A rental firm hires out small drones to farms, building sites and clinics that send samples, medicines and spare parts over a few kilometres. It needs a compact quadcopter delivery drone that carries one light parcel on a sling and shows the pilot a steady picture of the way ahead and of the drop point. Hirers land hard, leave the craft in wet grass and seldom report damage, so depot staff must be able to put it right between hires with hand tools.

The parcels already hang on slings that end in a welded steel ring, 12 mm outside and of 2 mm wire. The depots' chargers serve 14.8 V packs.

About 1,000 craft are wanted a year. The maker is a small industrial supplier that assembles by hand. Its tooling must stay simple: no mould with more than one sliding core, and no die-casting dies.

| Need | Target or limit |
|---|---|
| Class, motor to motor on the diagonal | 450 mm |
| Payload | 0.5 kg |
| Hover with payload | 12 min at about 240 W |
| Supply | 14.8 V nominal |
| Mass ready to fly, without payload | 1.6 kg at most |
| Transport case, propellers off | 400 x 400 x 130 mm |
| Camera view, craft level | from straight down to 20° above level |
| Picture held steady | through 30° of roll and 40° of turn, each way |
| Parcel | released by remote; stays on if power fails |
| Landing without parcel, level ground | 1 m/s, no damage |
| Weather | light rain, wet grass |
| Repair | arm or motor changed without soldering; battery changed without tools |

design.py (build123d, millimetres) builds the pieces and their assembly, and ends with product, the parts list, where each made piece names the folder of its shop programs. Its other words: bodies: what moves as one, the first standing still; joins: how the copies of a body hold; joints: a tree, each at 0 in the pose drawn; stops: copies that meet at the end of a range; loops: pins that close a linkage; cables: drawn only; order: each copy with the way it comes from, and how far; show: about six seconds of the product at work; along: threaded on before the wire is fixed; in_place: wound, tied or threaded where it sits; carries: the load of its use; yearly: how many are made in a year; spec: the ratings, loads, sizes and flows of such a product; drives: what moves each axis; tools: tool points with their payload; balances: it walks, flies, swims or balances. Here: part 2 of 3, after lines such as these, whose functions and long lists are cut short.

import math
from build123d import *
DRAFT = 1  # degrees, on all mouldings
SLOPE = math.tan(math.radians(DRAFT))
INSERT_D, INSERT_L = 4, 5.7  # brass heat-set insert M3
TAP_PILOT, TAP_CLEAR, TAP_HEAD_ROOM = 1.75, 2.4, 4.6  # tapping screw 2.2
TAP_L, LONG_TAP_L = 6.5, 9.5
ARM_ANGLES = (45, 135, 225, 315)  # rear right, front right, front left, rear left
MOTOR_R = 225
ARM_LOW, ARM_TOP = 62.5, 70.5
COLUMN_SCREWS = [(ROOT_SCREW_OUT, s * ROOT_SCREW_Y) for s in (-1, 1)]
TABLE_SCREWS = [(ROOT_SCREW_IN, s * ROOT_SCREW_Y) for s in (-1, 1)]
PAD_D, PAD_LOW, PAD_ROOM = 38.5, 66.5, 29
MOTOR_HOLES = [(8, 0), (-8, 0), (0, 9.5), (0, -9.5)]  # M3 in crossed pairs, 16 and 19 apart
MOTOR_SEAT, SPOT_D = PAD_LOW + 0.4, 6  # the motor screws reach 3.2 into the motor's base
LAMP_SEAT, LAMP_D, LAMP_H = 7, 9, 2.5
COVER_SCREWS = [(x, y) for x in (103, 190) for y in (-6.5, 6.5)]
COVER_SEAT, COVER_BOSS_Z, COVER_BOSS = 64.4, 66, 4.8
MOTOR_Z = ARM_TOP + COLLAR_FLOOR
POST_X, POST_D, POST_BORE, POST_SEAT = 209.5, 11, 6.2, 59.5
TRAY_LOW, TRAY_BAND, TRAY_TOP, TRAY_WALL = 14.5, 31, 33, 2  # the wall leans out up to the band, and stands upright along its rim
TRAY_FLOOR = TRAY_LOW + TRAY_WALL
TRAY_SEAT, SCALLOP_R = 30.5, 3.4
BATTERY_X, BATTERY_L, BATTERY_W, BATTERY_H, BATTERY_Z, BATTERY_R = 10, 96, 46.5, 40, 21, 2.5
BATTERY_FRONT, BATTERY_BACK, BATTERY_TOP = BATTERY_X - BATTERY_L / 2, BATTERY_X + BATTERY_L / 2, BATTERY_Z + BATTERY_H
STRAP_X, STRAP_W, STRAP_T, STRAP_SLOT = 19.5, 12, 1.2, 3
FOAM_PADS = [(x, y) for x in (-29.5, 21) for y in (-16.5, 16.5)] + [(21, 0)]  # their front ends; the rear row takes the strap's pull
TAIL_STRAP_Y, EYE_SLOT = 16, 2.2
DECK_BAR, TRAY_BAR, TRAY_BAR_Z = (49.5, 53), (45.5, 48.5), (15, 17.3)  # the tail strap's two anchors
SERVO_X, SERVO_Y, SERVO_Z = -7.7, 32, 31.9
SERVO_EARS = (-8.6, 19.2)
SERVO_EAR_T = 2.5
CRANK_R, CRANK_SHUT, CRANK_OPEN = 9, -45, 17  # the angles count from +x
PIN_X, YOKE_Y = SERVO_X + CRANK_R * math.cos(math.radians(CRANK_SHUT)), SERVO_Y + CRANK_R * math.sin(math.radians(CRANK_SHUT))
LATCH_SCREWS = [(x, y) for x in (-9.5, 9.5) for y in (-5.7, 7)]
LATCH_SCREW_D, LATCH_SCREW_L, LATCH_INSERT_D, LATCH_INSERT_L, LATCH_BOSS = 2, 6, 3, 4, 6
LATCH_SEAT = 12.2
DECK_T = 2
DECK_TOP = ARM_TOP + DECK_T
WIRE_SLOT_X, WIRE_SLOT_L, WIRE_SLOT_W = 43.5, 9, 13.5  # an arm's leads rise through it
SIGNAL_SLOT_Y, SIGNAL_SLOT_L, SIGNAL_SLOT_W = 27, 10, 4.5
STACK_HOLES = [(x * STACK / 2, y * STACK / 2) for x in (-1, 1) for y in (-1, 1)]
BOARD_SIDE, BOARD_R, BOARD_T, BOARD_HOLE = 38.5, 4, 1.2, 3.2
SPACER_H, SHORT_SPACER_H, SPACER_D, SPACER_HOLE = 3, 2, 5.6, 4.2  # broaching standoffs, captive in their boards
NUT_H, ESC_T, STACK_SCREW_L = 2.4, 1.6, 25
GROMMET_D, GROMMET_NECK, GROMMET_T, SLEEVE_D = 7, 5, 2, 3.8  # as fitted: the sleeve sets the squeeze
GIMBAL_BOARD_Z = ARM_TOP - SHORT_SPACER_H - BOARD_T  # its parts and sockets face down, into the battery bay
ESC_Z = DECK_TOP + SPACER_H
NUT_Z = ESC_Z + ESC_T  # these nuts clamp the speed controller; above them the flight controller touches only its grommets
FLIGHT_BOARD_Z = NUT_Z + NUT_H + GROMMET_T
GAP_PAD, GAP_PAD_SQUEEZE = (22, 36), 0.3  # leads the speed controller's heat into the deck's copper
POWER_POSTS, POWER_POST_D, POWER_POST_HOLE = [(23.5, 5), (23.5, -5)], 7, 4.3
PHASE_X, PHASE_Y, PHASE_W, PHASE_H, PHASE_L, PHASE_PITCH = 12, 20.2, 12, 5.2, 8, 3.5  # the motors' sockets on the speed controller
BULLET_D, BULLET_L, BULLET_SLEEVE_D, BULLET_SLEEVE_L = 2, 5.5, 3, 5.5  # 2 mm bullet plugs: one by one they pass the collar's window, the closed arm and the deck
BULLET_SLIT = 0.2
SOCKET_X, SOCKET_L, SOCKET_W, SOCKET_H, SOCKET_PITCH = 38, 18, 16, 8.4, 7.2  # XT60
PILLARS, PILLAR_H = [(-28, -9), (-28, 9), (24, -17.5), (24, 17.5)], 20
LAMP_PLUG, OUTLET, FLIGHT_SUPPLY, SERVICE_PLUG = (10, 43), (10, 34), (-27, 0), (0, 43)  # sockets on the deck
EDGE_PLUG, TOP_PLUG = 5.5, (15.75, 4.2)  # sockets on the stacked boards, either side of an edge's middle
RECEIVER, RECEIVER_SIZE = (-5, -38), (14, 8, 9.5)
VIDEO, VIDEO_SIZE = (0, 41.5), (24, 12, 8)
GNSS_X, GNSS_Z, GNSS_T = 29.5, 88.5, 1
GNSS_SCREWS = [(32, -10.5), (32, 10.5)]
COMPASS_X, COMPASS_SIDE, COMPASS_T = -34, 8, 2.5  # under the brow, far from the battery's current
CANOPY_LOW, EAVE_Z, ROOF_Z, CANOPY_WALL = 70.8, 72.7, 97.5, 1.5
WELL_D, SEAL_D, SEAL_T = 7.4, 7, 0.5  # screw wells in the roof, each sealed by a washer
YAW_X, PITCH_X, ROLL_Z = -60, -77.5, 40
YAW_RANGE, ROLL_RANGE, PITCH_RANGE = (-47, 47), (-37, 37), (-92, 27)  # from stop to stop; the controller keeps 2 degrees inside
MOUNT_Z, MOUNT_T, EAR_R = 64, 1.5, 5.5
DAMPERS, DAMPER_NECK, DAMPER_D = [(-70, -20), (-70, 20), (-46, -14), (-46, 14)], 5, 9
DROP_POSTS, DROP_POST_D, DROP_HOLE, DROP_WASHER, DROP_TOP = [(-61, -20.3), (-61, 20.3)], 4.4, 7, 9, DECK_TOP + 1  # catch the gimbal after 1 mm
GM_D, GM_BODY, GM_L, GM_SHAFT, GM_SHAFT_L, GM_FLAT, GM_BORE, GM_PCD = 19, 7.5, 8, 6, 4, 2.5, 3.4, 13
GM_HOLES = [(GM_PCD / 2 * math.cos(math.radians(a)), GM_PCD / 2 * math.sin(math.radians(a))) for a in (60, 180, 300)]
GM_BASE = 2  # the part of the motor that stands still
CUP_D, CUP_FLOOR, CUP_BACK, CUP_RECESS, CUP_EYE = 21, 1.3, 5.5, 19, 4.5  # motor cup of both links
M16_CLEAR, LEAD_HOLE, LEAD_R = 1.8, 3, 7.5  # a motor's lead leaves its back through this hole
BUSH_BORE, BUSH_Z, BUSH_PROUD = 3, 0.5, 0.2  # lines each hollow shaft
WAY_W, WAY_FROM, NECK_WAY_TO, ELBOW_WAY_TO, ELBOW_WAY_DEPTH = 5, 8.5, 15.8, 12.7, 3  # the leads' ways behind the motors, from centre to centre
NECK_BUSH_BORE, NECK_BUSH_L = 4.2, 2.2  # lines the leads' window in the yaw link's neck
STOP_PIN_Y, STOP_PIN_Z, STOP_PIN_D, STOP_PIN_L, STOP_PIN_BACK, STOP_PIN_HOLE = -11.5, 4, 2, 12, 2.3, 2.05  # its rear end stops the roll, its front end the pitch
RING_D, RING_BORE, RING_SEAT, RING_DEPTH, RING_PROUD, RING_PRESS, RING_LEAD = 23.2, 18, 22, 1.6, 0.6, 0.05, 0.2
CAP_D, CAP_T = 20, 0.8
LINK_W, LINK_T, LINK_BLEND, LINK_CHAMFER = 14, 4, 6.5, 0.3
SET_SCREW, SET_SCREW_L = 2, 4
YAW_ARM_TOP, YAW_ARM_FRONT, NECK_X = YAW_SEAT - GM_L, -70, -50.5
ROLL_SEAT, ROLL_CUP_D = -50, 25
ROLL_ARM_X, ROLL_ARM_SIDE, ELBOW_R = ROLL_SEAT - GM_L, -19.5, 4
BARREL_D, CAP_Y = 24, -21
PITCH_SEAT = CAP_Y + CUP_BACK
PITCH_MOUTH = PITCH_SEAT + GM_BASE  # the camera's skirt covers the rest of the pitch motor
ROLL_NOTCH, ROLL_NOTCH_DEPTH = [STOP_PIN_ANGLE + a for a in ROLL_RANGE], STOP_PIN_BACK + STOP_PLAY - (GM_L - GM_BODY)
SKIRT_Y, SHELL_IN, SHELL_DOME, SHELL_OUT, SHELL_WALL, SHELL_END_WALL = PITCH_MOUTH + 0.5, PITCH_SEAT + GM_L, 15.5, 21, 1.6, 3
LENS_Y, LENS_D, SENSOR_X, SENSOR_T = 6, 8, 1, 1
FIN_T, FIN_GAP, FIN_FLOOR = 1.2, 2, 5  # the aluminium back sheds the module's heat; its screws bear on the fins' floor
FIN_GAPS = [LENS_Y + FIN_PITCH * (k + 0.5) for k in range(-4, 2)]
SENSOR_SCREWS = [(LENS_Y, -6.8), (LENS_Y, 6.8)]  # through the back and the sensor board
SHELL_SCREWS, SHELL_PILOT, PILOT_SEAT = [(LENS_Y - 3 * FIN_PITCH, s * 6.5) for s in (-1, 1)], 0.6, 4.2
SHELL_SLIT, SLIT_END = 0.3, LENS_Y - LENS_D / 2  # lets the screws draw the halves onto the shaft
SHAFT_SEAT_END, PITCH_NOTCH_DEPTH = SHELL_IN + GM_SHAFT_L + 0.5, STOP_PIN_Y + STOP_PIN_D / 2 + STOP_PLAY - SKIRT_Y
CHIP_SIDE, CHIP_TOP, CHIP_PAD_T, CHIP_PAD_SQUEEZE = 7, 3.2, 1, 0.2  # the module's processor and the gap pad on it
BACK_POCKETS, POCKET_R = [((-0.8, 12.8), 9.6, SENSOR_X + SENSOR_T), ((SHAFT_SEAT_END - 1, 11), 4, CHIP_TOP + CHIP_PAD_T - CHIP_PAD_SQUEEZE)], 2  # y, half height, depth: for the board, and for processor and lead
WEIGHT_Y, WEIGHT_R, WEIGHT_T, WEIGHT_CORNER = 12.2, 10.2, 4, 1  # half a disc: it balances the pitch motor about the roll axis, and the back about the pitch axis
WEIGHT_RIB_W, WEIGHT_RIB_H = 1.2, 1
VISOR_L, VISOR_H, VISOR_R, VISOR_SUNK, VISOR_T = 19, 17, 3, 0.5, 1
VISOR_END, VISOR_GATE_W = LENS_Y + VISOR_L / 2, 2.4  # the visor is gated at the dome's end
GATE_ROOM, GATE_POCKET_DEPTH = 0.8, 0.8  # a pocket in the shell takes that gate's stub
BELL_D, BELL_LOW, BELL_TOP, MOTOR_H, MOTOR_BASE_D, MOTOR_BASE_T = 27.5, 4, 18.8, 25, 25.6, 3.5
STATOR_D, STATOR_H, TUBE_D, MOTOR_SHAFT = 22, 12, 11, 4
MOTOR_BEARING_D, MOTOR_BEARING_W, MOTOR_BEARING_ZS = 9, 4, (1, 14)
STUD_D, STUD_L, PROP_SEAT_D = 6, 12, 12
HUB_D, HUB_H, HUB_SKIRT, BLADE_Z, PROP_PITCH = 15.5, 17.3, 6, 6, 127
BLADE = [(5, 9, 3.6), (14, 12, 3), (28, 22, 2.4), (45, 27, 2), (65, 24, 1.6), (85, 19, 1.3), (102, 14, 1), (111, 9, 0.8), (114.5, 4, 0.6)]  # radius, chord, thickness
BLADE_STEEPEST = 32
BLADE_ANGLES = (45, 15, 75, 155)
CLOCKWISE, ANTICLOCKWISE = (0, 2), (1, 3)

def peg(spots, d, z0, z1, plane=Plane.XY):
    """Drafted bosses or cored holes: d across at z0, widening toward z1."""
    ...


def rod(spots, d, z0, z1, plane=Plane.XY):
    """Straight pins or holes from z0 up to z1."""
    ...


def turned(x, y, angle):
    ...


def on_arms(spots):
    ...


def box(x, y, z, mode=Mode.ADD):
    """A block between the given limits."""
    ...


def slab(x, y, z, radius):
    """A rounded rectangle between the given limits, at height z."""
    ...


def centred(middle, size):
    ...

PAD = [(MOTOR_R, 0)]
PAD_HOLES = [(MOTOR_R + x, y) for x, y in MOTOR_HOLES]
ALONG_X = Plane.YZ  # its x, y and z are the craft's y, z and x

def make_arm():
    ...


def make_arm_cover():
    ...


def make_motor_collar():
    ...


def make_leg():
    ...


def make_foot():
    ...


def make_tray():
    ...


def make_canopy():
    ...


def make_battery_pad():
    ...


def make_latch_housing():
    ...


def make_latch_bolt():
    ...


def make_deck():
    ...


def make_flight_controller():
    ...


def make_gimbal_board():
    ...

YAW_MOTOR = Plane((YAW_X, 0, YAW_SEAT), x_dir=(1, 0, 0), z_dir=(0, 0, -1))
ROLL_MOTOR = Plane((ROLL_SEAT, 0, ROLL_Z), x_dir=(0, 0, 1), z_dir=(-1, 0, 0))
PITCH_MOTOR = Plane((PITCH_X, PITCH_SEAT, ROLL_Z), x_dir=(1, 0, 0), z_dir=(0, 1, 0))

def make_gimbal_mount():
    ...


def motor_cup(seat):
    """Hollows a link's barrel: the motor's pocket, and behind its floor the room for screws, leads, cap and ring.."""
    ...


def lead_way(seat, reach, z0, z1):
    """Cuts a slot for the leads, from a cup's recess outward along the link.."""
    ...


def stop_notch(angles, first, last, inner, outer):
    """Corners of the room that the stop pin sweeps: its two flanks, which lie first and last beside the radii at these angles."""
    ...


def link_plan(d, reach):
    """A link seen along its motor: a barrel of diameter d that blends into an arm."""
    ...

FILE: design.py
def make_yaw_link():
    back, half, low = ROLL_SEAT + CUP_BACK, LINK_W / 2, YAW_ARM_TOP - LINK_T
    with BuildPart() as link:
        add(rod([(0, 0)], ROLL_CUP_D, -CUP_BACK, GM_BODY, ROLL_MOTOR))
        extrude(ROLL_MOTOR.offset(-CUP_BACK) * link_plan(ROLL_CUP_D, YAW_ARM_TOP - ROLL_Z), back - NECK_X)  # neck
        box((YAW_ARM_FRONT + half, back), (-half, half), (low, YAW_ARM_TOP))
        fillet(link.edges().filter_by(Axis.Y).group_by(Axis.Z)[-1].sort_by(Axis.X)[-1], ELBOW_R)  # the elbow swings 1.6 clear of the rear dampers
        add(rod([(YAW_ARM_FRONT + half, 0)], LINK_W, low, YAW_ARM_TOP))
        motor_cup(ROLL_MOTOR)
        lead_way(ROLL_MOTOR, NECK_WAY_TO, -CUP_BACK, -CUP_FLOOR)  # the leads pass through the neck and down its back, outside the motor's pocket
        add(rod([(NECK_WAY_TO, 0)], WAY_W, -CUP_FLOOR, ROLL_SEAT - NECK_X, ROLL_MOTOR), mode=Mode.SUBTRACT)
        add(rod([(LEAD_R, 0)], LEAD_HOLE, -CUP_FLOOR, 0, ROLL_MOTOR), mode=Mode.SUBTRACT)
        with BuildSketch(ROLL_MOTOR.offset(GM_BODY)):  # its ends stop the roll
            Polygon(*stop_notch(ROLL_NOTCH, -STOP_PIN_D / 2, STOP_PIN_D / 2, GM_D / 2, ROLL_CUP_D / 2 + 3), align=None)
        extrude(amount=-ROLL_NOTCH_DEPTH, mode=Mode.SUBTRACT)
        with Locations((YAW_X, 0, YAW_ARM_TOP)):
            CounterSinkHole(GM_SHAFT / 2, GM_SHAFT / 2 + LINK_CHAMFER, LINK_T, 90)
        add(rod([(0, low + LINK_T / 2)], SET_SCREW, YAW_ARM_FRONT, YAW_X, ALONG_X), mode=Mode.SUBTRACT)
    return link.part


def make_roll_link():
    half, front, mouth = LINK_W / 2, ROLL_ARM_X - LINK_T, PITCH_MOUTH
    with BuildPart() as link:
        extrude(PITCH_MOTOR.offset(ROLL_ARM_SIDE - PITCH_SEAT) * link_plan(BARREL_D, ROLL_ARM_X - PITCH_X), mouth - ROLL_ARM_SIDE)
        box((front, ROLL_ARM_X), (mouth, 0), centred(ROLL_Z, LINK_W))
        fillet(link.edges().filter_by(Axis.Z).group_by(Axis.X)[-1].sort_by(Axis.Y)[0], ELBOW_R)
        add(rod([(0, ROLL_Z)], LINK_W, front, ROLL_ARM_X, ALONG_X))
        add(rod([(0, 0)], BARREL_D, -CUP_BACK, GM_BASE, PITCH_MOTOR))
        motor_cup(PITCH_MOTOR)
        lead_way(PITCH_MOTOR, ELBOW_WAY_TO, -ELBOW_WAY_DEPTH, GM_BASE)  # the leads dive under the motor's base
        add(rod([(STOP_PIN_Y, ROLL_Z + STOP_PIN_Z)], STOP_PIN_HOLE, front, ROLL_ARM_X, ALONG_X), mode=Mode.SUBTRACT)
        with Locations(Plane((ROLL_ARM_X, 0, ROLL_Z), z_dir=(1, 0, 0))):
            CounterSinkHole(GM_SHAFT / 2, GM_SHAFT / 2 + LINK_CHAMFER, LINK_T, 90)
        add(rod([(front + LINK_T / 2, ROLL_Z)], SET_SCREW, -half, 0, Plane.XZ), mode=Mode.SUBTRACT)
    return link.part


def make_cap_ring():
    seat, lead = (RING_SEAT + RING_PRESS) / 2, RING_LEAD
    with BuildPart() as ring:
        with BuildSketch(Plane.XZ):
            Polygon((RING_BORE / 2, RING_DEPTH - CAP_T), (RING_BORE / 2, -RING_PROUD), (RING_D / 2, -RING_PROUD),
                    (RING_D / 2, 0), (seat, 0), (seat, RING_DEPTH - 2 * lead), (seat - lead, RING_DEPTH - lead / 2),
                    (CAP_D / 2 + 0.1, RING_DEPTH - lead / 2), (CAP_D / 2 + 0.1, RING_DEPTH - CAP_T), align=None)
        revolve(axis=Axis.Z)
    return ring.part


def make_side_cap():
    with BuildPart() as cap:
        with BuildSketch():
            Circle(CAP_D / 2)
        extrude(amount=CAP_T)
    return cap.part


def barrel(wall, side):
    """Half of the camera's barrel, front (-1) or back (1), with the skirt round the pitch motor; with a wall, the room inside."""
    r, start = BARREL_D / 2 - wall, SHELL_IN + wall * SHELL_END_WALL / SHELL_WALL if wall else SKIRT_Y
    with BuildPart() as half:
        with BuildSketch():
            with BuildLine():
                Polyline((0, SHELL_OUT - wall), (0, start), (r, start), (r, SHELL_DOME))
                EllipticalCenterArc((0, SHELL_DOME), r, SHELL_OUT - wall - SHELL_DOME, start_angle=0, arc_size=90)
            make_face()
        revolve(axis=Axis.Y)
        split(bisect_by=Plane((0, 0, 0), z_dir=(side, 0, 0)))
        if side < 0:
            split(bisect_by=Plane((0, start + 0.02, 0), z_dir=(SLOPE, 1, 0)))  # draft on the moulding's flat end
    return half.part


def front_shell():
    """The barrel, hollowed for the pitch motor and for the camera, with the rib that keeps the counterweight in the dome.."""
    r = BARREL_D / 2 - SHELL_WALL
    with BuildPart() as motor_room:
        add(rod([(0, 0)], 2 * r, -SHELL_IN - 1, -SKIRT_Y + 1, Plane.XZ))
        split(bisect_by=Plane((0, SHELL_IN + r * SLOPE, 0), z_dir=(SLOPE, -1, 0)))
    with BuildPart() as rib:
        with BuildSketch():
            end = WEIGHT_Y - 0.1
            Polygon((r, end), (r - WEIGHT_RIB_H, end - 0.1), (r - WEIGHT_RIB_H, end - WEIGHT_RIB_W + 0.1), (r, end - WEIGHT_RIB_W), align=None)
        revolve(axis=Axis.Y)
    with BuildPart() as shell:
        add(barrel(0, -1))
        add(barrel(SHELL_WALL, -1) - rib.part, mode=Mode.SUBTRACT)
        add(motor_room.part, mode=Mode.SUBTRACT)
    return shell.part


def visor_patch(grow, inner, outer):
    """A rounded window on the barrel's front, between two radii."""
    with BuildPart() as patch:
        with BuildSketch(ALONG_X):
            with Locations((LENS_Y, 0)):
                RectangleRounded(VISOR_L + 2 * grow, VISOR_H + 2 * grow, VISOR_R + grow)
        extrude(amount=-BARREL_D)
        add(rod([(0, 0)], 2 * outer, -BARREL_D, BARREL_D, Plane.XZ), mode=Mode.INTERSECT)
        add(rod([(0, 0)], 2 * inner, -BARREL_D, BARREL_D, Plane.XZ), mode=Mode.SUBTRACT)
    return patch.part


def make_camera_front():
    r = BARREL_D / 2
    with BuildPart() as bosses:
        with BuildSketch(ALONG_X):  # each runs out into the wall beside it
            for y, z in SENSOR_SCREWS + SHELL_SCREWS:
                with Locations(Pos(y, z) * Rot(0, 0, math.copysign(90, z) if z else 0) * Pos(2.5, 0)):
                    SlotCenterToCenter(5, TAP_HEAD_ROOM - 0.2)
        extrude(amount=-r, taper=-DRAFT)
        add(barrel(SHELL_WALL / 2, -1), mode=Mode.INTERSECT)
    with BuildPart() as shell:
        add(front_shell())
        add(bosses.part)
        add(peg(SENSOR_SCREWS, 4, SENSOR_X, 0, ALONG_X))
        add(peg(SHELL_SCREWS, PILOT_SEAT - 0.2, SHELL_PILOT, 0, ALONG_X))
        add(visor_patch(0.15, r - VISOR_SUNK, r + 1), mode=Mode.SUBTRACT)
        extrude(ALONG_X * slab((VISOR_END - 0.2, VISOR_END + GATE_ROOM), centred(0, VISOR_GATE_W + 2 * GATE_ROOM), GATE_POCKET_DEPTH - r, 0.4), -2 * GATE_POCKET_DEPTH, mode=Mode.SUBTRACT)
        add(rod([(LENS_Y, 0)], LENS_D + 0.4, -r, 0, ALONG_X), mode=Mode.SUBTRACT)
        add(peg(SENSOR_SCREWS + SHELL_SCREWS, TAP_PILOT - 0.1, FIN_FLOOR - LONG_TAP_L - 0.7, SENSOR_X, ALONG_X), mode=Mode.SUBTRACT)
        add(rod([(0, 0)], GM_SHAFT, -SHAFT_SEAT_END, -SHELL_IN, Plane.XZ), mode=Mode.SUBTRACT)
    return shell.part


def pitch_notch():
    """The stop pin's room in the back half's skirt."""
    with BuildPart() as notch:
        with BuildSketch(Plane.XZ.offset(-SKIRT_Y)):
            Polygon(*stop_notch(PITCH_RANGE, STOP_PIN_Z - STOP_PIN_D / 2, STOP_PIN_Z + STOP_PIN_D / 2, GM_D / 2 - 1, BARREL_D), align=None)
        extrude(amount=-PITCH_NOTCH_DEPTH)
    return notch.part


def make_camera_back():
    r = BARREL_D / 2
    with BuildPart() as seat:  # the shaft's flat keys the camera
        add(rod([(0, 0)], GM_SHAFT, -SHAFT_SEAT_END, -SHELL_IN, Plane.XZ))
        split(bisect_by=ALONG_X.offset(GM_FLAT), keep=Keep.BOTTOM)
    with BuildPart() as shell:
        add(barrel(0, 1))
        add(rod([(0, 0)], BARREL_D - 2 * SHELL_WALL, -SHELL_IN, -SKIRT_Y, Plane.XZ), mode=Mode.SUBTRACT)  # the pitch motor's room
        add(seat.part, mode=Mode.SUBTRACT)
        add(pitch_notch(), mode=Mode.SUBTRACT)
        for y, half, depth in BACK_POCKETS:
            extrude(ALONG_X * slab(y, (-half, half), 0, POCKET_R), depth, mode=Mode.SUBTRACT)
        box((0, SHELL_SLIT), (SKIRT_Y, SLIT_END), (-r, r), Mode.SUBTRACT)
        for y in FIN_GAPS:
            box((FIN_FLOOR, r), centred(y, FIN_GAP), (-r, r), Mode.SUBTRACT)
        add(rod(SHELL_SCREWS + SENSOR_SCREWS, TAP_HEAD_ROOM, FIN_FLOOR, r, ALONG_X), mode=Mode.SUBTRACT)
        add(rod(SHELL_SCREWS + SENSOR_SCREWS, TAP_CLEAR, 0, FIN_FLOOR, ALONG_X), mode=Mode.SUBTRACT)
        add(rod(SHELL_SCREWS, PILOT_SEAT, 0, SHELL_PILOT + SHELL_SLIT, ALONG_X), mode=Mode.SUBTRACT)  # the pilots don't bottom
    return shell.part


def make_counterweight():
    with BuildPart() as weight:
        with BuildSketch() as plan:
            Circle(WEIGHT_R)
            split(bisect_by=ALONG_X, keep=Keep.BOTTOM)
            fillet(plan.vertices().group_by(Axis.X)[-1], WEIGHT_CORNER)
        extrude(amount=WEIGHT_T)
    return weight.part


def make_visor():
    inner = BARREL_D / 2 - VISOR_SUNK
    return visor_patch(0, inner, inner + VISOR_T)


# ---------------------------------------------------------------- bought units

def make_motor_base():
    with BuildPart() as base:
        with BuildSketch():
            Circle(MOTOR_BASE_D / 2)
            with PolarLocations(MOTOR_BASE_D / 2, 4, 45):
                Circle(5, mode=Mode.SUBTRACT)
            with Locations(*MOTOR_HOLES):
                Circle(1.5, mode=Mode.SUBTRACT)
        extrude(amount=MOTOR_BASE_T)
        add(rod([(0, 0)], TUBE_D, 0, MOTOR_BEARING_ZS[1] + MOTOR_BEARING_W))
        add(rod([(0, 0)], MOTOR_BEARING_D - 1.5, 0, MOTOR_H), mode=Mode.SUBTRACT)
        add(rod([(0, 0)], MOTOR_BEARING_D, 0, MOTOR_BEARING_ZS[0] + MOTOR_BEARING_W), mode=Mode.SUBTRACT)
        add(rod([(0, 0)], MOTOR_BEARING_D, MOTOR_BEARING_ZS[1], MOTOR_H), mode=Mode.SUBTRACT)
    return base.part


def make_motor_stator():
    with BuildPart() as stator:
        add(rod([(0, 0)], STATOR_D, BELL_LOW + 1.3, BELL_LOW + 1.3 + STATOR_H))  # the teeth's tips
        add(rod([(0, 0)], STATOR_D - 2, BELL_LOW + 0.2, BELL_TOP - 0.4))  # the coils
        add(rod([(0, 0)], TUBE_D, 0, MOTOR_H), mode=Mode.SUBTRACT)
        with PolarLocations(STATOR_D / 2 - 1.5, 12):
            Box(5, 0.9, 2 * MOTOR_H, mode=Mode.SUBTRACT)
    return stator.part


def make_motor_bearing():
    with BuildPart() as bearing:  # 684ZZ
        add(rod([(0, 0)], MOTOR_BEARING_D, 0, MOTOR_BEARING_W))
        add(rod([(0, 0)], MOTOR_SHAFT + 0.04, 0, MOTOR_BEARING_W), mode=Mode.SUBTRACT)
    return bearing.part


def make_motor_bell():
    with BuildPart() as bell:
        add(rod([(0, 0)], BELL_D, BELL_LOW, BELL_TOP))  # flux ring
        add(rod([(0, 0)], BELL_D - 2, BELL_LOW, BELL_TOP), mode=Mode.SUBTRACT)
        with BuildSketch(Plane.XY.offset(BELL_LOW + 1.3)):  # fourteen magnets
            Circle(BELL_D / 2 - 0.9)
            Circle(STATOR_D / 2 + 0.25, mode=Mode.SUBTRACT)
            with PolarLocations(STATOR_D / 2 + 1, 14):
                Rectangle(3, 1.2, mode=Mode.SUBTRACT)
        extrude(amount=STATOR_H)
    return bell.part


def make_motor_cap():
    rim, seat, shaft = BELL_D / 2 - 0.4, PROP_SEAT_D / 2, MOTOR_SHAFT / 2
    with BuildPart() as cap:  # vented cone with the shaft, its clip and the propeller's stud
        with BuildSketch(Plane.XZ):
            Polygon((0, 0.1), (shaft + 1, 0.1), (shaft + 1, MOTOR_BEARING_ZS[0] - 0.05), (shaft, MOTOR_BEARING_ZS[0] - 0.05), (shaft, BELL_TOP - 0.75), (shaft + 1, BELL_TOP - 0.75),
                    (seat - 1, MOTOR_H - 3), (rim - 2, BELL_TOP), (rim, BELL_TOP), (rim - 0.6, BELL_TOP + 0.6), (seat + 0.5, MOTOR_H - 1.6), (seat, MOTOR_H),
                    (STUD_D / 2, MOTOR_H), (STUD_D / 2, MOTOR_H + STUD_L - 0.6), (STUD_D / 2 - 0.6, MOTOR_H + STUD_L), (0, MOTOR_H + STUD_L), align=None)
        revolve(axis=Axis.Z)
        with PolarLocations(9, 6):
            Cylinder(2, 2 * MOTOR_H, mode=Mode.SUBTRACT)
    return cap.part


def propeller(hand):
    """Two twisted blades on a domed, self-tightening hub. hand: 1 lifts when it turns anticlockwise."""
    with BuildPart() as prop:
        with BuildSketch(Plane.XZ):
            with BuildLine():
                Polyline((0, HUB_H), (0, 0), (HUB_D / 2, 0), (HUB_D / 2, HUB_SKIRT))
                EllipticalCenterArc((0, HUB_SKIRT), HUB_D / 2, HUB_H - HUB_SKIRT, start_angle=0, arc_size=90)
            make_face()
        revolve(axis=Axis.Z)
        with BuildPart(mode=Mode.PRIVATE) as blade:
            for radius, chord, thick in BLADE:
                twist = min(math.degrees(math.atan(PROP_PITCH / (2 * math.pi * radius))), BLADE_STEEPEST)
                nose, back, tail, belly = ((hand * y, BLADE_Z + z) for y, z in (turned(u * chord, v * thick, twist) for u, v in ((0.45, 0), (0.05, 0.8), (-0.55, 0), (0.05, -0.2))))
                with BuildSketch(Plane.YZ.offset(radius)):
                    with BuildLine():
                        ThreePointArc(nose, back, tail)
                        ThreePointArc(tail, belly, nose)
                    make_face()
            loft()
        with PolarLocations(0, 2):
            add(blade.part)
        add(rod([(0, 0)], STUD_D, 0, STUD_L + 1), mode=Mode.SUBTRACT)  # M6 x 1
    return prop.part


def make_propeller_ccw():
    return propeller(1)


def make_propeller_cw():
    return propeller(-1)


def make_gimbal_stator():
    with BuildPart() as stator:
        add(rod([(0, 0)], GM_D, 0, GM_BASE))  # base with the Hall sensors
        add(rod([(0, 0)], 9, 2, GM_BODY - 1.2))  # bearing tube
        with BuildSketch(Plane.XY.offset(2.5)):  # nine wound teeth
            Circle(GM_D / 2 - 2)
            with PolarLocations(GM_D / 2 - 2.5, 9):
                Rectangle(4, 0.8, mode=Mode.SUBTRACT)
        extrude(amount=3.5)
        add(rod([(0, 0)], GM_SHAFT - 0.95, 0, GM_L), mode=Mode.SUBTRACT)
        add(rod(GM_HOLES, 1.6, 0, 2), mode=Mode.SUBTRACT)
    return stator.part


def make_gimbal_rotor():
    shaft, end = GM_SHAFT / 2 - 0.01, GM_L + GM_SHAFT_L
    with BuildPart() as rotor:
        with BuildSketch(Plane.XZ):
            Polygon((GM_BORE / 2, 0.3), (2.5, 0.3), (2.5, GM_BODY - 1.15), (GM_D / 2 - 1.8, GM_BODY - 1.15), (GM_D / 2 - 1.8, 2.3), (GM_D / 2, 2.3), (GM_D / 2, GM_BODY), (4, GM_BODY),
                    (4, GM_L), (shaft, GM_L), (shaft, end - 0.3), (shaft - 0.3, end), (GM_BORE / 2, end), align=None)
        revolve(axis=Axis.Z)
        box((GM_FLAT, GM_SHAFT), centred(0, GM_SHAFT), (GM_L, end), Mode.SUBTRACT)
    return rotor.part


def make_damper():
    low, high, neck = MOUNT_T, ARM_TOP - MOUNT_Z, DAMPER_NECK / 2
    with BuildPart() as damper:
        with BuildSketch(Plane.XZ):
            with BuildLine():
                Polyline((DAMPER_D / 2 - 0.8, low), (neck, low), (neck, 0), (neck + 0.7, 0), (neck - 0.4, -1.1), (0, -1.1), (0, high + DECK_T + 1.4), (neck - 0.4, high + DECK_T + 1.4),
                         (neck + 0.7, high + DECK_T), (neck, high + DECK_T), (neck, high), (DAMPER_D / 2 - 0.8, high))
                ThreePointArc((DAMPER_D / 2 - 0.8, low), (DAMPER_D / 2, (low + high) / 2), (DAMPER_D / 2 - 0.8, high))
            make_face()
        revolve(axis=Axis.Z)
    return damper.part


def make_camera_module():
    with BuildPart() as module:
        box((SENSOR_X, SENSOR_X + SENSOR_T), centred(LENS_Y, 11.5), centred(0, 17.6))  # sensor board with its inertial sensor
        box((-4, SENSOR_X), centred(LENS_Y, 9), centred(0, 8.6))  # lens holder M8 x 0.5
        box((SENSOR_X + SENSOR_T, CHIP_TOP), centred(LENS_Y, CHIP_SIDE), centred(0, CHIP_SIDE))  # processor
        add(rod([(LENS_Y, 0)], LENS_D, -10.5, -4, ALONG_X))
        add(rod([(LENS_Y, 0)], LENS_D - 2, -10.5, -10, ALONG_X), mode=Mode.SUBTRACT)
        add(rod(SENSOR_SCREWS, TAP_CLEAR, 0, 3, ALONG_X), mode=Mode.SUBTRACT)
    return module.part


def make_camera_pad():
    with BuildPart() as pad:
        box((CHIP_TOP, CHIP_TOP + CHIP_PAD_T), centred(LENS_Y, CHIP_SIDE), centred(0, CHIP_SIDE))
    return pad.part

def make_servo_case():
    with BuildPart() as case:
        extrude(slab((-16.7, 6.1), centred(0, 12.2), -15.9, 0.6), 22.7)
        extrude(slab((-21.45, 10.85), centred(0, 12.2), 0, 1), SERVO_EAR_T)
        add(rod([(0, 0)], 11.6, 6.8, 10.8))
        add(rod([(-6.6, 0)], 5.6, 6.8, 10.8))
        add(rod([(-x, 0) for x in SERVO_EARS], 2.3, 0, SERVO_EAR_T), mode=Mode.SUBTRACT)
        add(rod([(0, 0)], 4.9, 8.8, 10.8), mode=Mode.SUBTRACT)
    return case.part


def make_servo_output():
    with BuildPart() as output:  # splined shaft with its short horn and screw
        add(rod([(0, 0)], 4.8, 8.85, 11.3))
        add(rod([(0, 0)], 7.2, 11.3, 15))
        add(rod([(0, 0)], 3.6, 15, 16))
        with BuildSketch(Plane.XY.offset(13)):
            with Locations((CRANK_R / 2, 0)):
                SlotCenterToCenter(CRANK_R, 4.6)
            with Locations((CRANK_R, 0)):
                Circle(1.02, mode=Mode.SUBTRACT)  # the crank pin is set in it with retaining compound
        extrude(amount=2)
    return output.part


def make_battery():
    with BuildPart() as pack:
        with Locations((0, 0, BATTERY_H / 2)):
            Box(BATTERY_L, BATTERY_W, BATTERY_H)
        fillet(pack.edges(), BATTERY_R)
    return pack.part


def make_balance_socket():
    with BuildPart() as socket:  # JST XH, five poles, on the pack's end
        box((0, 8), (-2.5, 2.5), (0, 14))
        for k in range(5):
            box((5, 8), (-0.8, 0.8), centred(2 + 2.5 * k, 1.6), Mode.SUBTRACT)
    return socket.part


def make_strap():
    low, high = TRAY_LOW, BATTERY_TOP
    with BuildPart() as strap:
        with BuildSketch(Plane.YZ):
            with Locations((0, (low + high) / 2)):
                RectangleRounded(BATTERY_W + 2 * STRAP_T, high - low + 2 * STRAP_T, STRAP_T + 0.3)
                RectangleRounded(BATTERY_W, high - low, 0.3, mode=Mode.SUBTRACT)
        extrude(amount=STRAP_W / 2, both=True)
    return strap.part


def make_tail_strap():
    """Two ties, each with its eye round a bar. Their ends lap on the battery's end."""
    t, back = STRAP_T, BATTERY_BACK + STRAP_T / 2
    with BuildPart() as strap:
        with BuildSketch(Plane.XZ):
            run = [(DECK_BAR[1], ARM_TOP - t / 2), (back, BATTERY_TOP - 0.5), (back, BATTERY_Z + 0.5), (TRAY_BAR[1] + t / 2, TRAY_BAR_Z[0] - t / 2)]
            run.insert(3, (back - 1.5, BATTERY_Z - 1.5))
            for (x0, z0), (x1, z1) in zip(run, run[1:]):
                with Locations(((x0 + x1) / 2, (z0 + z1) / 2)):
                    SlotCenterToCenter(math.hypot(x1 - x0, z1 - z0), t, rotation=math.degrees(math.atan2(z1 - z0, x1 - x0)))
            with Locations((back + t / 2, BATTERY_Z + BATTERY_H / 2)):
                RectangleRounded(2 * t, BATTERY_H - 2 * BATTERY_R, t / 3)
            for x, z in ((DECK_BAR, (ARM_TOP, DECK_TOP)), (TRAY_BAR, TRAY_BAR_Z)):
                with Locations((sum(x) / 2, sum(z) / 2)):
                    RectangleRounded(x[1] - x[0] + 2 * t, z[1] - z[0] + 2 * t, t)
                    Rectangle(x[1] - x[0], z[1] - z[0], mode=Mode.SUBTRACT)
        extrude(amount=STRAP_W / 2, both=True)
    return strap.part


def xt60(grow, start, end):
    """The keyed outline of an XT60 plug, along x."""
    w, h = SOCKET_W / 2 - 1.2 + grow, SOCKET_H / 2 - 1.1 + grow
    with BuildSketch(Plane.YZ.offset(start)) as key:
        Polygon((-w, -h), (w - 2, -h), (w, 2 - h), (w, h - 2), (w - 2, h), (-w, h), align=None)
    return Solid.extrude(key.sketch.face(), (end - start, 0, 0))


def make_battery_socket():
    with BuildPart() as socket:
        box((0, SOCKET_L), centred(0, SOCKET_W), centred(0, SOCKET_H))
        add(xt60(0, SOCKET_L - 7.5, SOCKET_L), mode=Mode.SUBTRACT)
    return socket.part


def make_battery_plug():
    with BuildPart() as plug:
        add(xt60(0.02, -7.3, 0))
        add(xt60(1, 0, 8.5))
    return plug.part


def motor_sockets(z):
    """The mouths of the speed controller's twelve sockets, three for each arm in turn; z points out of each."""
    corners = [[math.copysign(1, v) for v in turned(1, 0, a)] for a in ARM_ANGLES]
    return [Pos(sx * PHASE_X + k * PHASE_PITCH, sy * (PHASE_Y + PHASE_L), z + ESC_T + PHASE_H / 2) * Rot(-90 * sy, 0, 0) for sx, sy in corners for k in (-1, 0, 1)]


def make_speed_controller():
    with BuildPart() as esc:
        extrude(slab(centred(0, BOARD_SIDE), centred(0, 45), 0, BOARD_R), ESC_T)
        extrude(slab((0, POWER_POSTS[0][0] + 4), centred(0, 19), 0, 2), ESC_T)  # tongue with the supply's ring pads
        with BuildSketch(Plane.XY.offset(ESC_T)):  # transistors
            with GridLocations(3.6, 9, 6, 4):
                Rectangle(3.3, 3.3)
        extrude(amount=1)
        box((-BOARD_SIDE / 2, -15), centred(0, 10), (ESC_T, ESC_T + 2.9))  # signal socket
        with Locations(*motor_sockets(0)[1::3]):
            Box(PHASE_W, PHASE_H, PHASE_L, align=(Align.CENTER, Align.CENTER, Align.MAX))
        with Locations(*motor_sockets(0)):
            Cylinder(BULLET_D / 2, BULLET_L + 0.5, align=(Align.CENTER, Align.CENTER, Align.MAX), mode=Mode.SUBTRACT)
        add(rod(STACK_HOLES + POWER_POSTS, BOARD_HOLE, 0, ESC_T), mode=Mode.SUBTRACT)
    return esc.part


def make_motor_plug():
    with BuildPart() as plug:
        add(rod([(0, 0)], BULLET_D + 0.04, -BULLET_L, 0))
        chamfer(plug.edges().group_by(Axis.Z)[0], 2 * BULLET_SLIT)
        box(centred(0, BULLET_SLIT), centred(0, BULLET_SLEEVE_D), (-BULLET_L, 0), Mode.SUBTRACT)  # slit into two sprung halves, which press with 2 to 3 N each
        add(rod([(0, 0)], BULLET_SLEEVE_D, 0, BULLET_SLEEVE_L))  # solder cup under its shrink sleeve
    return plug.part


def make_gap_pad():
    with BuildPart() as pad:
        extrude(slab(centred(0, GAP_PAD[0]), centred(0, GAP_PAD[1]), 0, 1), SPACER_H + GAP_PAD_SQUEEZE)
    return pad.part


def make_gnss_module():
    with BuildPart() as module:
        extrude(slab(centred(GNSS_X, 17), centred(0, 26), 0, 2), GNSS_T)
        extrude(slab(centred(GNSS_X, 15), centred(0, 15), GNSS_T, 1.5), 4)  # ceramic patch
        box(centred(GNSS_X + 1, 11), centred(0, 12), (-2.4, 0))  # shield over the receiver
        add(rod(GNSS_SCREWS, TAP_CLEAR, 0, GNSS_T), mode=Mode.SUBTRACT)
    return module.part


def make_compass():
    with BuildPart() as compass:
        extrude(slab(centred(0, COMPASS_SIDE), centred(0, COMPASS_SIDE), 0, 1), -COMPASS_T)
    return compass.part


def make_receiver():
    with BuildPart() as receiver:
        extrude(slab(centred(0, RECEIVER_SIZE[0]), centred(0, RECEIVER_SIZE[1]), 0, 1), -RECEIVER_SIZE[2])
    return receiver.part


def make_video_radio():
    with BuildPart() as radio:
        extrude(slab(centred(0, VIDEO_SIZE[0]), centred(0, VIDEO_SIZE[1]), 0, 1), -VIDEO_SIZE[2])
        add(rod([(-8, 1)], 4, -VIDEO_SIZE[2] - 22, -VIDEO_SIZE[2]))  # aerial
    return radio.part


def make_lamp():
    with BuildPart() as lamp:
        add(rod([(0, 0)], LAMP_D, -LAMP_H, 0))
        fillet(lamp.edges().group_by(Axis.Z)[0], 1)
        add(rod([(0, 0)], LAMP_SEAT - 0.2, 0, 3.6))
    return lamp.part


def sleeve(d, bore, length):
    with BuildPart() as tube:
        add(rod([(0, 0)], d, 0, length))
        add(rod([(0, 0)], bore, 0, length), mode=Mode.SUBTRACT)
    return tube.part


def standoff(d, height, bore, shank_d, shank_l):
    """It stands on z = 0, with its shank in the board below."""
    with BuildPart() as post:
        add(rod([(0, 0)], shank_d, -shank_l, 0))
        chamfer(post.edges().group_by(Axis.Z)[0], 0.2)
        add(rod([(0, 0)], d, 0, height))
        add(rod([(0, 0)], bore, -shank_l, height), mode=Mode.SUBTRACT)
    return post.part


def make_spacer():
    return standoff(SPACER_D, SPACER_H, 3, SPACER_HOLE + 0.04, DECK_T - 0.5)


def make_short_spacer():
    return standoff(SPACER_D, SHORT_SPACER_H, BOARD_HOLE, SPACER_HOLE + 0.04, BOARD_T - 0.1)


def make_power_post():
    return standoff(POWER_POST_D, SPACER_H, 3, POWER_POST_HOLE - 0.08, DECK_T - 0.2)


def make_soft_washer():
    with BuildPart() as grommet:  # its waist fills the board's hole
        add(sleeve(GROMMET_D, SLEEVE_D, 2 * GROMMET_T + BOARD_T))
        with Locations((0, 0, GROMMET_T)):
            add(sleeve(GROMMET_D, GROMMET_NECK, BOARD_T), mode=Mode.SUBTRACT)
    return grommet.part


def make_grommet_sleeve():
    return sleeve(SLEEVE_D, BOARD_HOLE, 2 * GROMMET_T + BOARD_T)


def make_sealing_washer():
    return sleeve(SEAL_D, BOARD_HOLE, SEAL_T)


def make_ribbon_bush():
    return sleeve(GM_BORE - 0.1, BUSH_BORE, GM_L + GM_SHAFT_L + BUSH_PROUD - BUSH_Z)


def make_neck_bush():
    return sleeve(WAY_W - 0.1, NECK_BUSH_BORE, NECK_BUSH_L)


def make_insert():
    with BuildPart() as insert:
        add(rod([(0, 0)], INSERT_D, -INSERT_L, 0))
        add(rod([(0, 0)], 3, -INSERT_L, 0), mode=Mode.SUBTRACT)
    return insert.part


def make_latch_insert():
    with BuildPart() as insert:
        add(rod([(0, 0)], LATCH_INSERT_D, -LATCH_INSERT_L, 0))
        add(rod([(0, 0)], LATCH_SCREW_D, -LATCH_INSERT_L, 0), mode=Mode.SUBTRACT)
    return insert.part


def make_pillar():
    with BuildPart() as pillar:
        with BuildSketch():
            RegularPolygon(5.5 / 2, 6, major_radius=False)
            Circle(1.5, mode=Mode.SUBTRACT)
        extrude(amount=PILLAR_H)
    return pillar.part


def make_nut():
    with BuildPart() as nut:
        with BuildSketch():
            RegularPolygon(5.5 / 2, 6, major_radius=False)
            Circle(1.5, mode=Mode.SUBTRACT)
        extrude(amount=NUT_H)
    return nut.part


def make_lock_nut():
    with BuildPart() as nut:
        add(make_nut())
        add(rod([(0, 0)], 5.2, NUT_H, 4))
        add(rod([(0, 0)], 3, 0, 4), mode=Mode.SUBTRACT)
    return nut.part


def screw(d, length, head_d, head_h, crown_r, key, point=0.0):
    """A screw with a hexagon socket (key across flats) or, with key 0, a cross recess."""
    with BuildPart() as bolt:
        with BuildSketch(Plane.XZ) as half:
            Polygon((0, -length), (0.2 if point else d / 2 - d / 8, -length), (d / 2, (point or d / 8) - length), (d / 2, 0), (head_d / 2, 0), (head_d / 2, head_h), (0, head_h), align=None)
            fillet(half.vertices().group_by(Axis.Y)[-1].sort_by(Axis.X)[-1], crown_r)
        revolve(axis=Axis.Z)
        with BuildSketch(Plane.XY.offset(head_h)):
            if key:
                RegularPolygon(key / 2, 6, major_radius=False)
            else:
                for angle in (0, 90):
                    Rectangle(head_d / 2, d / 5, rotation=angle)
        extrude(amount=-head_h * 0.55, mode=Mode.SUBTRACT)
    return bolt.part


def make_cap_screw():
    return screw(3, 8, 5.5, 3, 0.3, 2.5)


def make_button_screw():
    return screw(3, 6, 5.7, 1.65, 1.4, 2)


def make_stack_screw():
    return screw(3, STACK_SCREW_L, 5.7, 1.65, 1.4, 2)


def make_tapping_screw():
    return screw(2.2, TAP_L, 4.2, 1.8, 0.8, 0, point=1.75)


def make_servo_screw():
    return screw(2.2, LONG_TAP_L, 4.2, 1.8, 0.8, 0, point=1.75)


def make_camera_screw():
    return make_servo_screw()


def make_latch_screw():
    return screw(LATCH_SCREW_D, LATCH_SCREW_L, 4, 1.6, 0.8, 0)


def make_drop_screw():
    with BuildPart() as catch:  # with its captive washer
        add(rod([(0, 0)], DROP_WASHER, 0, 0.8))
        with Locations((0, 0, 0.8)):
            add(screw(2.2, TAP_L + 0.8, 4.2, 1.8, 0.8, 0, point=1.75))
    return catch.part


def make_gimbal_screw():
    return screw(1.6, 3, 3.2, 1.3, 0.7, 0)


def make_set_screw():
    with BuildPart() as grub:
        add(rod([(0, 0)], SET_SCREW, -SET_SCREW_L, 0))
        chamfer(grub.edges().group_by(Axis.Z)[0], 0.25)
        with BuildSketch():
            RegularPolygon(0.45, 6, major_radius=False)
        extrude(amount=-1.2, mode=Mode.SUBTRACT)
    return grub.part


def dowel(d, length):
    with BuildPart() as pin:
        add(rod([(0, 0)], d, 0, length))
        chamfer(pin.edges().filter_by(GeomType.CIRCLE), d / 10)
    return pin.part


def make_crank_pin():
    return dowel(2, 4)


def make_stop_pin():
    return dowel(STOP_PIN_D, STOP_PIN_L)


# ---------------------------------------------------------------- places

ARMS = [Rot(0, 0, a) for a in ARM_ANGLES]
MOTORS = [arm * Pos(MOTOR_R, 0, MOTOR_Z) for arm in ARMS]
ROTORS = [Pos(*turned(MOTOR_R, 0, a), MOTOR_Z) * Rot(0, 0, b) for a, b in zip(ARM_ANGLES, BLADE_ANGLES)]
GIMBAL_MOTORS = [Location(seat) for seat in (YAW_MOTOR, ROLL_MOTOR, PITCH_MOTOR)]
FLAT_ANGLES = (180, 90, 0)  # each shaft's flat faces its set screw or key
CAMERA = Pos(PITCH_X, 0, ROLL_Z)
SERVO = Pos(SERVO_X, SERVO_Y, SERVO_Z) * Rot(0, 180, 0)
UPWARD, FORWARD = Rot(180, 0, 0), Rot(0, 90, 0)  # screws whose points go up, or toward the nose
BOLT_Z = TRAY_LOW + 0.05
SOCKET_Z = ARM_TOP - SOCKET_H / 2
WELL_FLOOR = DECK_TOP + PILLAR_H + CANOPY_WALL


def at(spots, z, turn=Rot(0, 0, 0)):
    return [Pos(x, y, z) * turn for x, y in spots]


if __name__ == "__main__":
    arm, arm_cover, motor_collar, leg, foot = make_arm(), make_arm_cover(), make_motor_collar(), make_leg(), make_foot()
    motor_base, motor_stator, motor_bearing, motor_bell, motor_cap = make_motor_base(), make_motor_stator(), make_motor_bearing(), make_motor_bell(), make_motor_cap()
    propeller_cw, propeller_ccw, lamp, damper = make_propeller_cw(), make_propeller_ccw(), make_lamp(), make_damper()
    gimbal_stator, gimbal_rotor, cap_ring, side_cap = make_gimbal_stator(), make_gimbal_rotor(), make_cap_ring(), make_side_cap()
    insert, pillar, spacer, soft_washer, lock_nut, battery_pad = make_insert(), make_pillar(), make_spacer(), make_soft_washer(), make_lock_nut(), make_battery_pad()
    cap_screw, button_screw, stack_screw = make_cap_screw(), make_button_screw(), make_stack_screw()
    tapping_screw, servo_screw, gimbal_screw, set_screw = make_tapping_screw(), make_servo_screw(), make_gimbal_screw(), make_set_screw()
    short_spacer, nut, ribbon_bush, grommet_sleeve = make_short_spacer(), make_nut(), make_ribbon_bush(), make_grommet_sleeve()
    power_post, motor_plug, latch_insert, latch_screw, drop_screw = make_power_post(), make_motor_plug(), make_latch_insert(), make_latch_screw(), make_drop_screw()
    sealing_washer, camera_screw = make_sealing_washer(), make_camera_screw()
    assembly = Compound(children=[
        Pos(0, 0, ARM_TOP) * make_deck(),  # Deck-1
        Pos(0, 0, 0) * make_tray(),  # Tray-1
        Pos(0, 0, 0) * make_canopy(),  # Canopy-1
        *[place * arm for place in ARMS],  # Arm
        *[place * arm_cover for place in ARMS],  # Arm cover
        *[place * leg for place in ARMS],  # Leg
        *[place * foot for place in at(on_arms([(POST_X, 0)]), 0)],  # Foot
        *[place * Pos(MOTOR_R, 0, ARM_TOP) * motor_collar for place in ARMS],  # Motor collar
        *[place * lamp for place in at(on_arms(PAD), PAD_LOW)],  # Lamp
        *[place * motor_base for place in MOTORS],  # Motor base
        *[place * motor_stator for place in MOTORS],  # Motor stator
        *[place * Pos(0, 0, z) * motor_bearing for place in MOTORS for z in MOTOR_BEARING_ZS],  # Motor bearing
        *[place * motor_bell for place in ROTORS],  # Motor bell
        *[place * motor_cap for place in ROTORS],  # Motor cap
        *[ROTORS[k] * Pos(0, 0, MOTOR_H) * propeller_cw for k in CLOCKWISE],  # Propeller CW
        *[ROTORS[k] * Pos(0, 0, MOTOR_H) * propeller_ccw for k in ANTICLOCKWISE],  # Propeller CCW
        *[place * insert for place in at(on_arms(COLUMN_SCREWS + TABLE_SCREWS), ARM_TOP)],  # Insert
        *[place * insert for place in at(on_arms(COLUMN_SCREWS), TRAY_TOP, UPWARD) + at(on_arms([(POST_X, 0)]), ARM_LOW, UPWARD)],  # Insert
        *[place * cap_screw for place in at(on_arms(PAD_HOLES), MOTOR_SEAT, UPWARD) + at(on_arms([(POST_X, 0)]), POST_SEAT, UPWARD)],  # Cap screw
        *[place * cap_screw for place in at(on_arms(COLUMN_SCREWS), TRAY_SEAT, UPWARD)],  # Cap screw
        *[place * button_screw for place in at(on_arms(COLUMN_SCREWS + TABLE_SCREWS), DECK_TOP)],  # Button screw
        *[place * button_screw for place in at(PILLARS, ARM_TOP, UPWARD) + at(PILLARS, WELL_FLOOR + SEAL_T)],  # Button screw
        *[place * sealing_washer for place in at(PILLARS, WELL_FLOOR)],  # Sealing washer
        *[place * button_screw for place in at(POWER_POSTS, NUT_Z)],  # Button screw
        *[place * power_post for place in at(POWER_POSTS, DECK_TOP)],  # Power post
        *[place * motor_plug for place in motor_sockets(ESC_Z)],  # Motor plug
        Pos(0, 0, DECK_TOP) * make_gap_pad(),  # Gap pad-1
        *[place * pillar for place in at(PILLARS, DECK_TOP)],  # Pillar
        Pos(0, 0, GIMBAL_BOARD_Z + BOARD_T) * Rot(180, 0, 0) * make_gimbal_board(),  # Gimbal board-1
        Pos(0, 0, ESC_Z) * make_speed_controller(),  # Speed controller-1
        Pos(0, 0, FLIGHT_BOARD_Z) * make_flight_controller(),  # Flight controller-1
        *[place * stack_screw for place in at(STACK_HOLES, GIMBAL_BOARD_Z, UPWARD)],  # Stack screw
        *[place * short_spacer for place in at(STACK_HOLES, ARM_TOP - SHORT_SPACER_H)],  # Short spacer
        *[place * spacer for place in at(STACK_HOLES, DECK_TOP)],  # Spacer
        *[place * nut for place in at(STACK_HOLES, NUT_Z)],  # Nut
        *[place * soft_washer for place in at(STACK_HOLES, NUT_Z + NUT_H)],  # Soft washer
        *[place * grommet_sleeve for place in at(STACK_HOLES, NUT_Z + NUT_H)],  # Grommet sleeve
        *[place * lock_nut for place in at(STACK_HOLES, FLIGHT_BOARD_Z + BOARD_T + GROMMET_T)],  # Lock nut
        Pos(COMPASS_X, 0, ROOF_Z - CANOPY_WALL) * make_compass(),  # Compass-1
        Pos(0, 0, GNSS_Z) * make_gnss_module(),  # GNSS module-1
        Pos(*RECEIVER, ARM_TOP) * make_receiver(),  # Receiver-1
        Pos(*VIDEO, ARM_TOP) * make_video_radio(),  # Video radio-1
        Pos(SOCKET_X, 0, SOCKET_Z) * make_battery_socket(),  # Battery socket-1
        Pos(SOCKET_X + SOCKET_L, 0, SOCKET_Z) * make_battery_plug(),  # Battery plug-1
        Pos(BATTERY_X, 0, BATTERY_Z) * make_battery(),  # Battery-1
        Pos(BATTERY_BACK, 5 - BATTERY_W / 2, 35) * make_balance_socket(),  # Balance socket-1
        Pos(STRAP_X, 0, 0) * make_strap(),  # Strap-1
        Pos(0, TAIL_STRAP_Y, 0) * make_tail_strap(),  # Tail strap-1
        *[place * battery_pad for place in at(FOAM_PADS, TRAY_FLOOR)],  # Battery pad
        *[place * latch_insert for place in at(LATCH_SCREWS, TRAY_LOW, UPWARD)],  # Latch insert
        *[place * latch_screw for place in at(LATCH_SCREWS, LATCH_SEAT, UPWARD)],  # Latch screw
        Pos(0, 0, 0) * make_latch_housing(),  # Latch housing-1
        Pos(0, YOKE_Y, BOLT_Z) * make_latch_bolt(),  # Latch bolt-1
        SERVO * make_servo_case(),  # Servo case-1
        SERVO * Rot(0, 0, 180 - CRANK_SHUT) * make_servo_output(),  # Servo output-1
        Pos(PIN_X, YOKE_Y, BOLT_Z + 0.35) * make_crank_pin(),  # Crank pin-1
        Pos(0, 0, 0) * make_gimbal_mount(),  # Gimbal mount-1
        *[place * damper for place in at(DAMPERS, MOUNT_Z)],  # Damper
        *[place * drop_screw for place in at(DROP_POSTS, DROP_TOP)],  # Drop screw
        Pos(ROLL_ARM_X + STOP_PIN_BACK - STOP_PIN_L, STOP_PIN_Y, ROLL_Z + STOP_PIN_Z) * FORWARD * make_stop_pin(),  # Stop pin-1
        Pos(0, 0, 0) * make_yaw_link(),  # Yaw link-1
        Pos(0, 0, 0) * make_roll_link(),  # Roll link-1
        *[place * gimbal_stator for place in GIMBAL_MOTORS],  # Gimbal stator
        *[place * Rot(0, 0, a) * gimbal_rotor for place, a in zip(GIMBAL_MOTORS, FLAT_ANGLES)],  # Gimbal rotor
        *[place * Pos(0, 0, BUSH_Z) * ribbon_bush for place in GIMBAL_MOTORS],  # Ribbon bush
        GIMBAL_MOTORS[1] * Pos(NECK_WAY_TO, 0, -CUP_FLOOR) * make_neck_bush(),  # Neck bush-1
        *[place * spot * gimbal_screw for place in GIMBAL_MOTORS for spot in at(GM_HOLES, -CUP_FLOOR, UPWARD)],  # Gimbal screw
        *[place * Rot(0, 0, a) * Pos(GM_FLAT + SET_SCREW_L, 0, GM_L + LINK_T / 2) * FORWARD * set_screw for place, a in zip(GIMBAL_MOTORS[:2], FLAT_ANGLES)],  # Set screw
        *[place * Pos(0, 0, RING_DEPTH - CAP_T - CUP_BACK) * side_cap for place in GIMBAL_MOTORS[1:]],  # Side cap
        GIMBAL_MOTORS[1] * Pos(0, 0, -CUP_BACK) * cap_ring,  # Rear ring-1
        GIMBAL_MOTORS[2] * Pos(0, 0, -CUP_BACK) * make_cap_ring(),  # Cap ring-1
        CAMERA * make_camera_front(),  # Camera front-1
        CAMERA * make_camera_back(),  # Camera back-1
        CAMERA * Pos(0, WEIGHT_Y, 0) * Rot(-90, 0, 0) * make_counterweight(),  # Counterweight-1
        CAMERA * make_visor(),  # Visor-1
        CAMERA * make_camera_module(),  # Camera module-1
        CAMERA * make_camera_pad(),  # Camera pad-1
        *[place * tapping_screw for place in at(on_arms(COVER_SCREWS), COVER_SEAT, UPWARD) + at(GNSS_SCREWS, GNSS_Z, UPWARD)],  # Tapping screw
        *[place * servo_screw for place in at([(SERVO_X + x, SERVO_Y) for x in SERVO_EARS], SERVO_Z)],  # Servo screw
        *[CAMERA * Pos(FIN_FLOOR, y, z) * FORWARD * camera_screw for y, z in SENSOR_SCREWS + SHELL_SCREWS],  # Camera screw
    ])


# ---------------------------------------------------------------- wiring

WIRE_D, PHASE_D, BATTERY_LEAD_D = 0.8, 1.6, 4.5  # 28 AWG, the most that a JST SH contact takes; 20 AWG; 12 AWG
FINE_D = 1.2  # a gimbal lead: seven fine-stranded 32 AWG cores, laid up round
MOTOR_POLES = (-6, -0.4, 5.2)  # the middles of the yaw, roll and pitch motors' seven poles in the gimbal board's socket, along y
BEND = 3  # a bend's radius, in diameters
EDGE, FLIGHT_Z, GIMBAL_Z, PLUG_Z = BOARD_SIDE / 2, FLIGHT_BOARD_Z + BOARD_T + 1.5, GIMBAL_BOARD_Z - 1.3, DECK_TOP + 1.5  # the sockets' mouths
MOUTH, UPRIGHT_H = 3.2, 4.3  # from a socket's place to its mouth: lying, standing
COMPASS_Z = ROOF_Z - CANOPY_WALL - COMPASS_T / 2


def lead(d, finish, *points):
    """A cable along corners (x, y, z) on the frame or (x, y, z, body), bent round each."""
    spots = [Vector(*p[:3]) for p in points]
    runs = [b - a for a, b in zip(spots, spots[1:])]
    ways = [run.normalized() for run in runs]
    reach = [0, *(BEND * d * math.tan(math.radians(a.get_angle(b)) / 2) for a, b in zip(ways, ways[1:])), 0]
    share = [min(1, (run.length - 0.05) / (a + b)) for run, a, b in zip(runs, reach, reach[1:])]
    through = [(points[0], spots[0], ways[0])]
    for k in range(1, len(points) - 1):
        t = reach[k] * min(share[k - 1], share[k])
        through += [(points[k], spots[k] - ways[k - 1] * t, ways[k - 1]), (points[k], spots[k] + ways[k] * t, ways[k])]
    through.append((points[-1], spots[-1], ways[-1]))
    return {"d": d, "finish": finish, "through": [[p[3] if len(p) > 3 else "frame", list(s), list(w)] for p, s, w in through]}


def signal(*points):
    return lead(WIRE_D, "grey pvc", *points)


def cores(colours, across, start, *points):
    """Single leads side by side. They leave a socket whose poles lie along y; the colours count toward +y, and None is an empty pole."""
    lanes = [(k - (len(colours) - 1) / 2) * (WIRE_D + 0.1) for k in range(len(colours))]
    return [lead(WIRE_D, f"{colour} pvc", tuple(Vector(start) + (0, lane, 0)), *(tuple(Vector(p) + Vector(across) * lane) for p in points)) for colour, lane in zip(colours, lanes) if colour]


def arm_leads(angle):
    """The motor's three phase wires, which lie loose in the channel and have the colours of their sockets, and the lamp's two leads."""
    sx, sy = (math.copysign(1, v) for v in turned(1, 0, angle))
    run, side, plug_z = COVER_BOSS_Z + 1.2, int(sx * sy), ESC_Z + ESC_T + PHASE_H / 2
    plug_y = PHASE_Y + PHASE_L + BULLET_SLEEVE_L
    inside = lambda *points: [(*turned(x, y, angle), z) for x, y, z in points]
    leads = []
    for k, colour in ((-1, "black"), (0, "red"), (1, "yellow")):
        wide, lane, loop = 7.5 + 1.6 * k, 1.2 + 1.7 * k, 1 - k * side
        pole, y, z = PHASE_X + PHASE_PITCH * k * side, plug_y + 7.4 + 1.3 * loop, plug_z - 1.2 * loop
        way = inside((218.6 + 1.1 * k, 6.4 + 1.1 * k, MOTOR_Z + BELL_LOW + 0.2), (217.6, wide, run), (204, wide, run), (195, lane, run), (WIRE_SLOT_X, lane, run), (WIRE_SLOT_X, lane, z))
        leads.append(lead(PHASE_D, f"{colour} silicone", *way, (sx * (23.5 + loop), sy * y, z), (sx * pole, sy * y, z), (sx * pole, sy * plug_y, plug_z)))
    for k, finish in ((-0.45, "red pvc"), (0.45, "black pvc")):
        lane, y = k - 2.65, LAMP_PLUG[1] + k * side
        way = inside((222.6, k - 2.5, 69.3), (217.5, k - 6.3, 69.3), (210, k - 6.5, run), (204, k - 6.5, run), (195, lane, run), (WIRE_SLOT_X, lane, run), (WIRE_SLOT_X, lane, PLUG_Z + 1), (50, lane, PLUG_Z + 1))
        leads.append(lead(WIRE_D, finish, *way, (sx * 24, sy * y, PLUG_Z + 0.8), (sx * (LAMP_PLUG[0] + MOUTH), sy * y, PLUG_Z)))
    return leads


def battery_lead(y, finish):
    """A half loop from the pack's end to its plug."""
    end, r = SOCKET_X + SOCKET_L + 8.5, BEND * BATTERY_LEAD_D + 0.1
    return lead(BATTERY_LEAD_D, finish, (BATTERY_BACK, y, SOCKET_Z - 2 * r), (end + r, y, SOCKET_Z - 2 * r), (end + r, y, SOCKET_Z), (end, y, SOCKET_Z))


def down_from_flight_board(x, side, lane):
    """From a socket at the flight controller's side to the deck's slot."""
    return [(x, side * EDGE, FLIGHT_Z), (lane, side * SIGNAL_SLOT_Y, FLIGHT_Z), (lane, side * SIGNAL_SLOT_Y, GIMBAL_Z)]


def down_from_outlet(sx, sy, lane):
    x, y = OUTLET
    return [(sx * (x - MOUTH), sy * y, PLUG_Z), (lane, sy * (y - 1), PLUG_Z), (lane, sy * (SIGNAL_SLOT_Y + 0.5), PLUG_Z), (lane, sy * (SIGNAL_SLOT_Y + 0.5), GIMBAL_Z)]


def service_loop(side, *points):
    """From an upright socket on the flight controller, with slack to lift the canopy by a hand's width."""
    x, y, z = TOP_PLUG[0], side * TOP_PLUG[1], FLIGHT_BOARD_Z + BOARD_T + UPRIGHT_H
    return signal((x, y, z), (x, y, z + 4), (-9, y, z + 4), (-9, side * 22, z + 4), (9, side * 22, z + 4), *points)
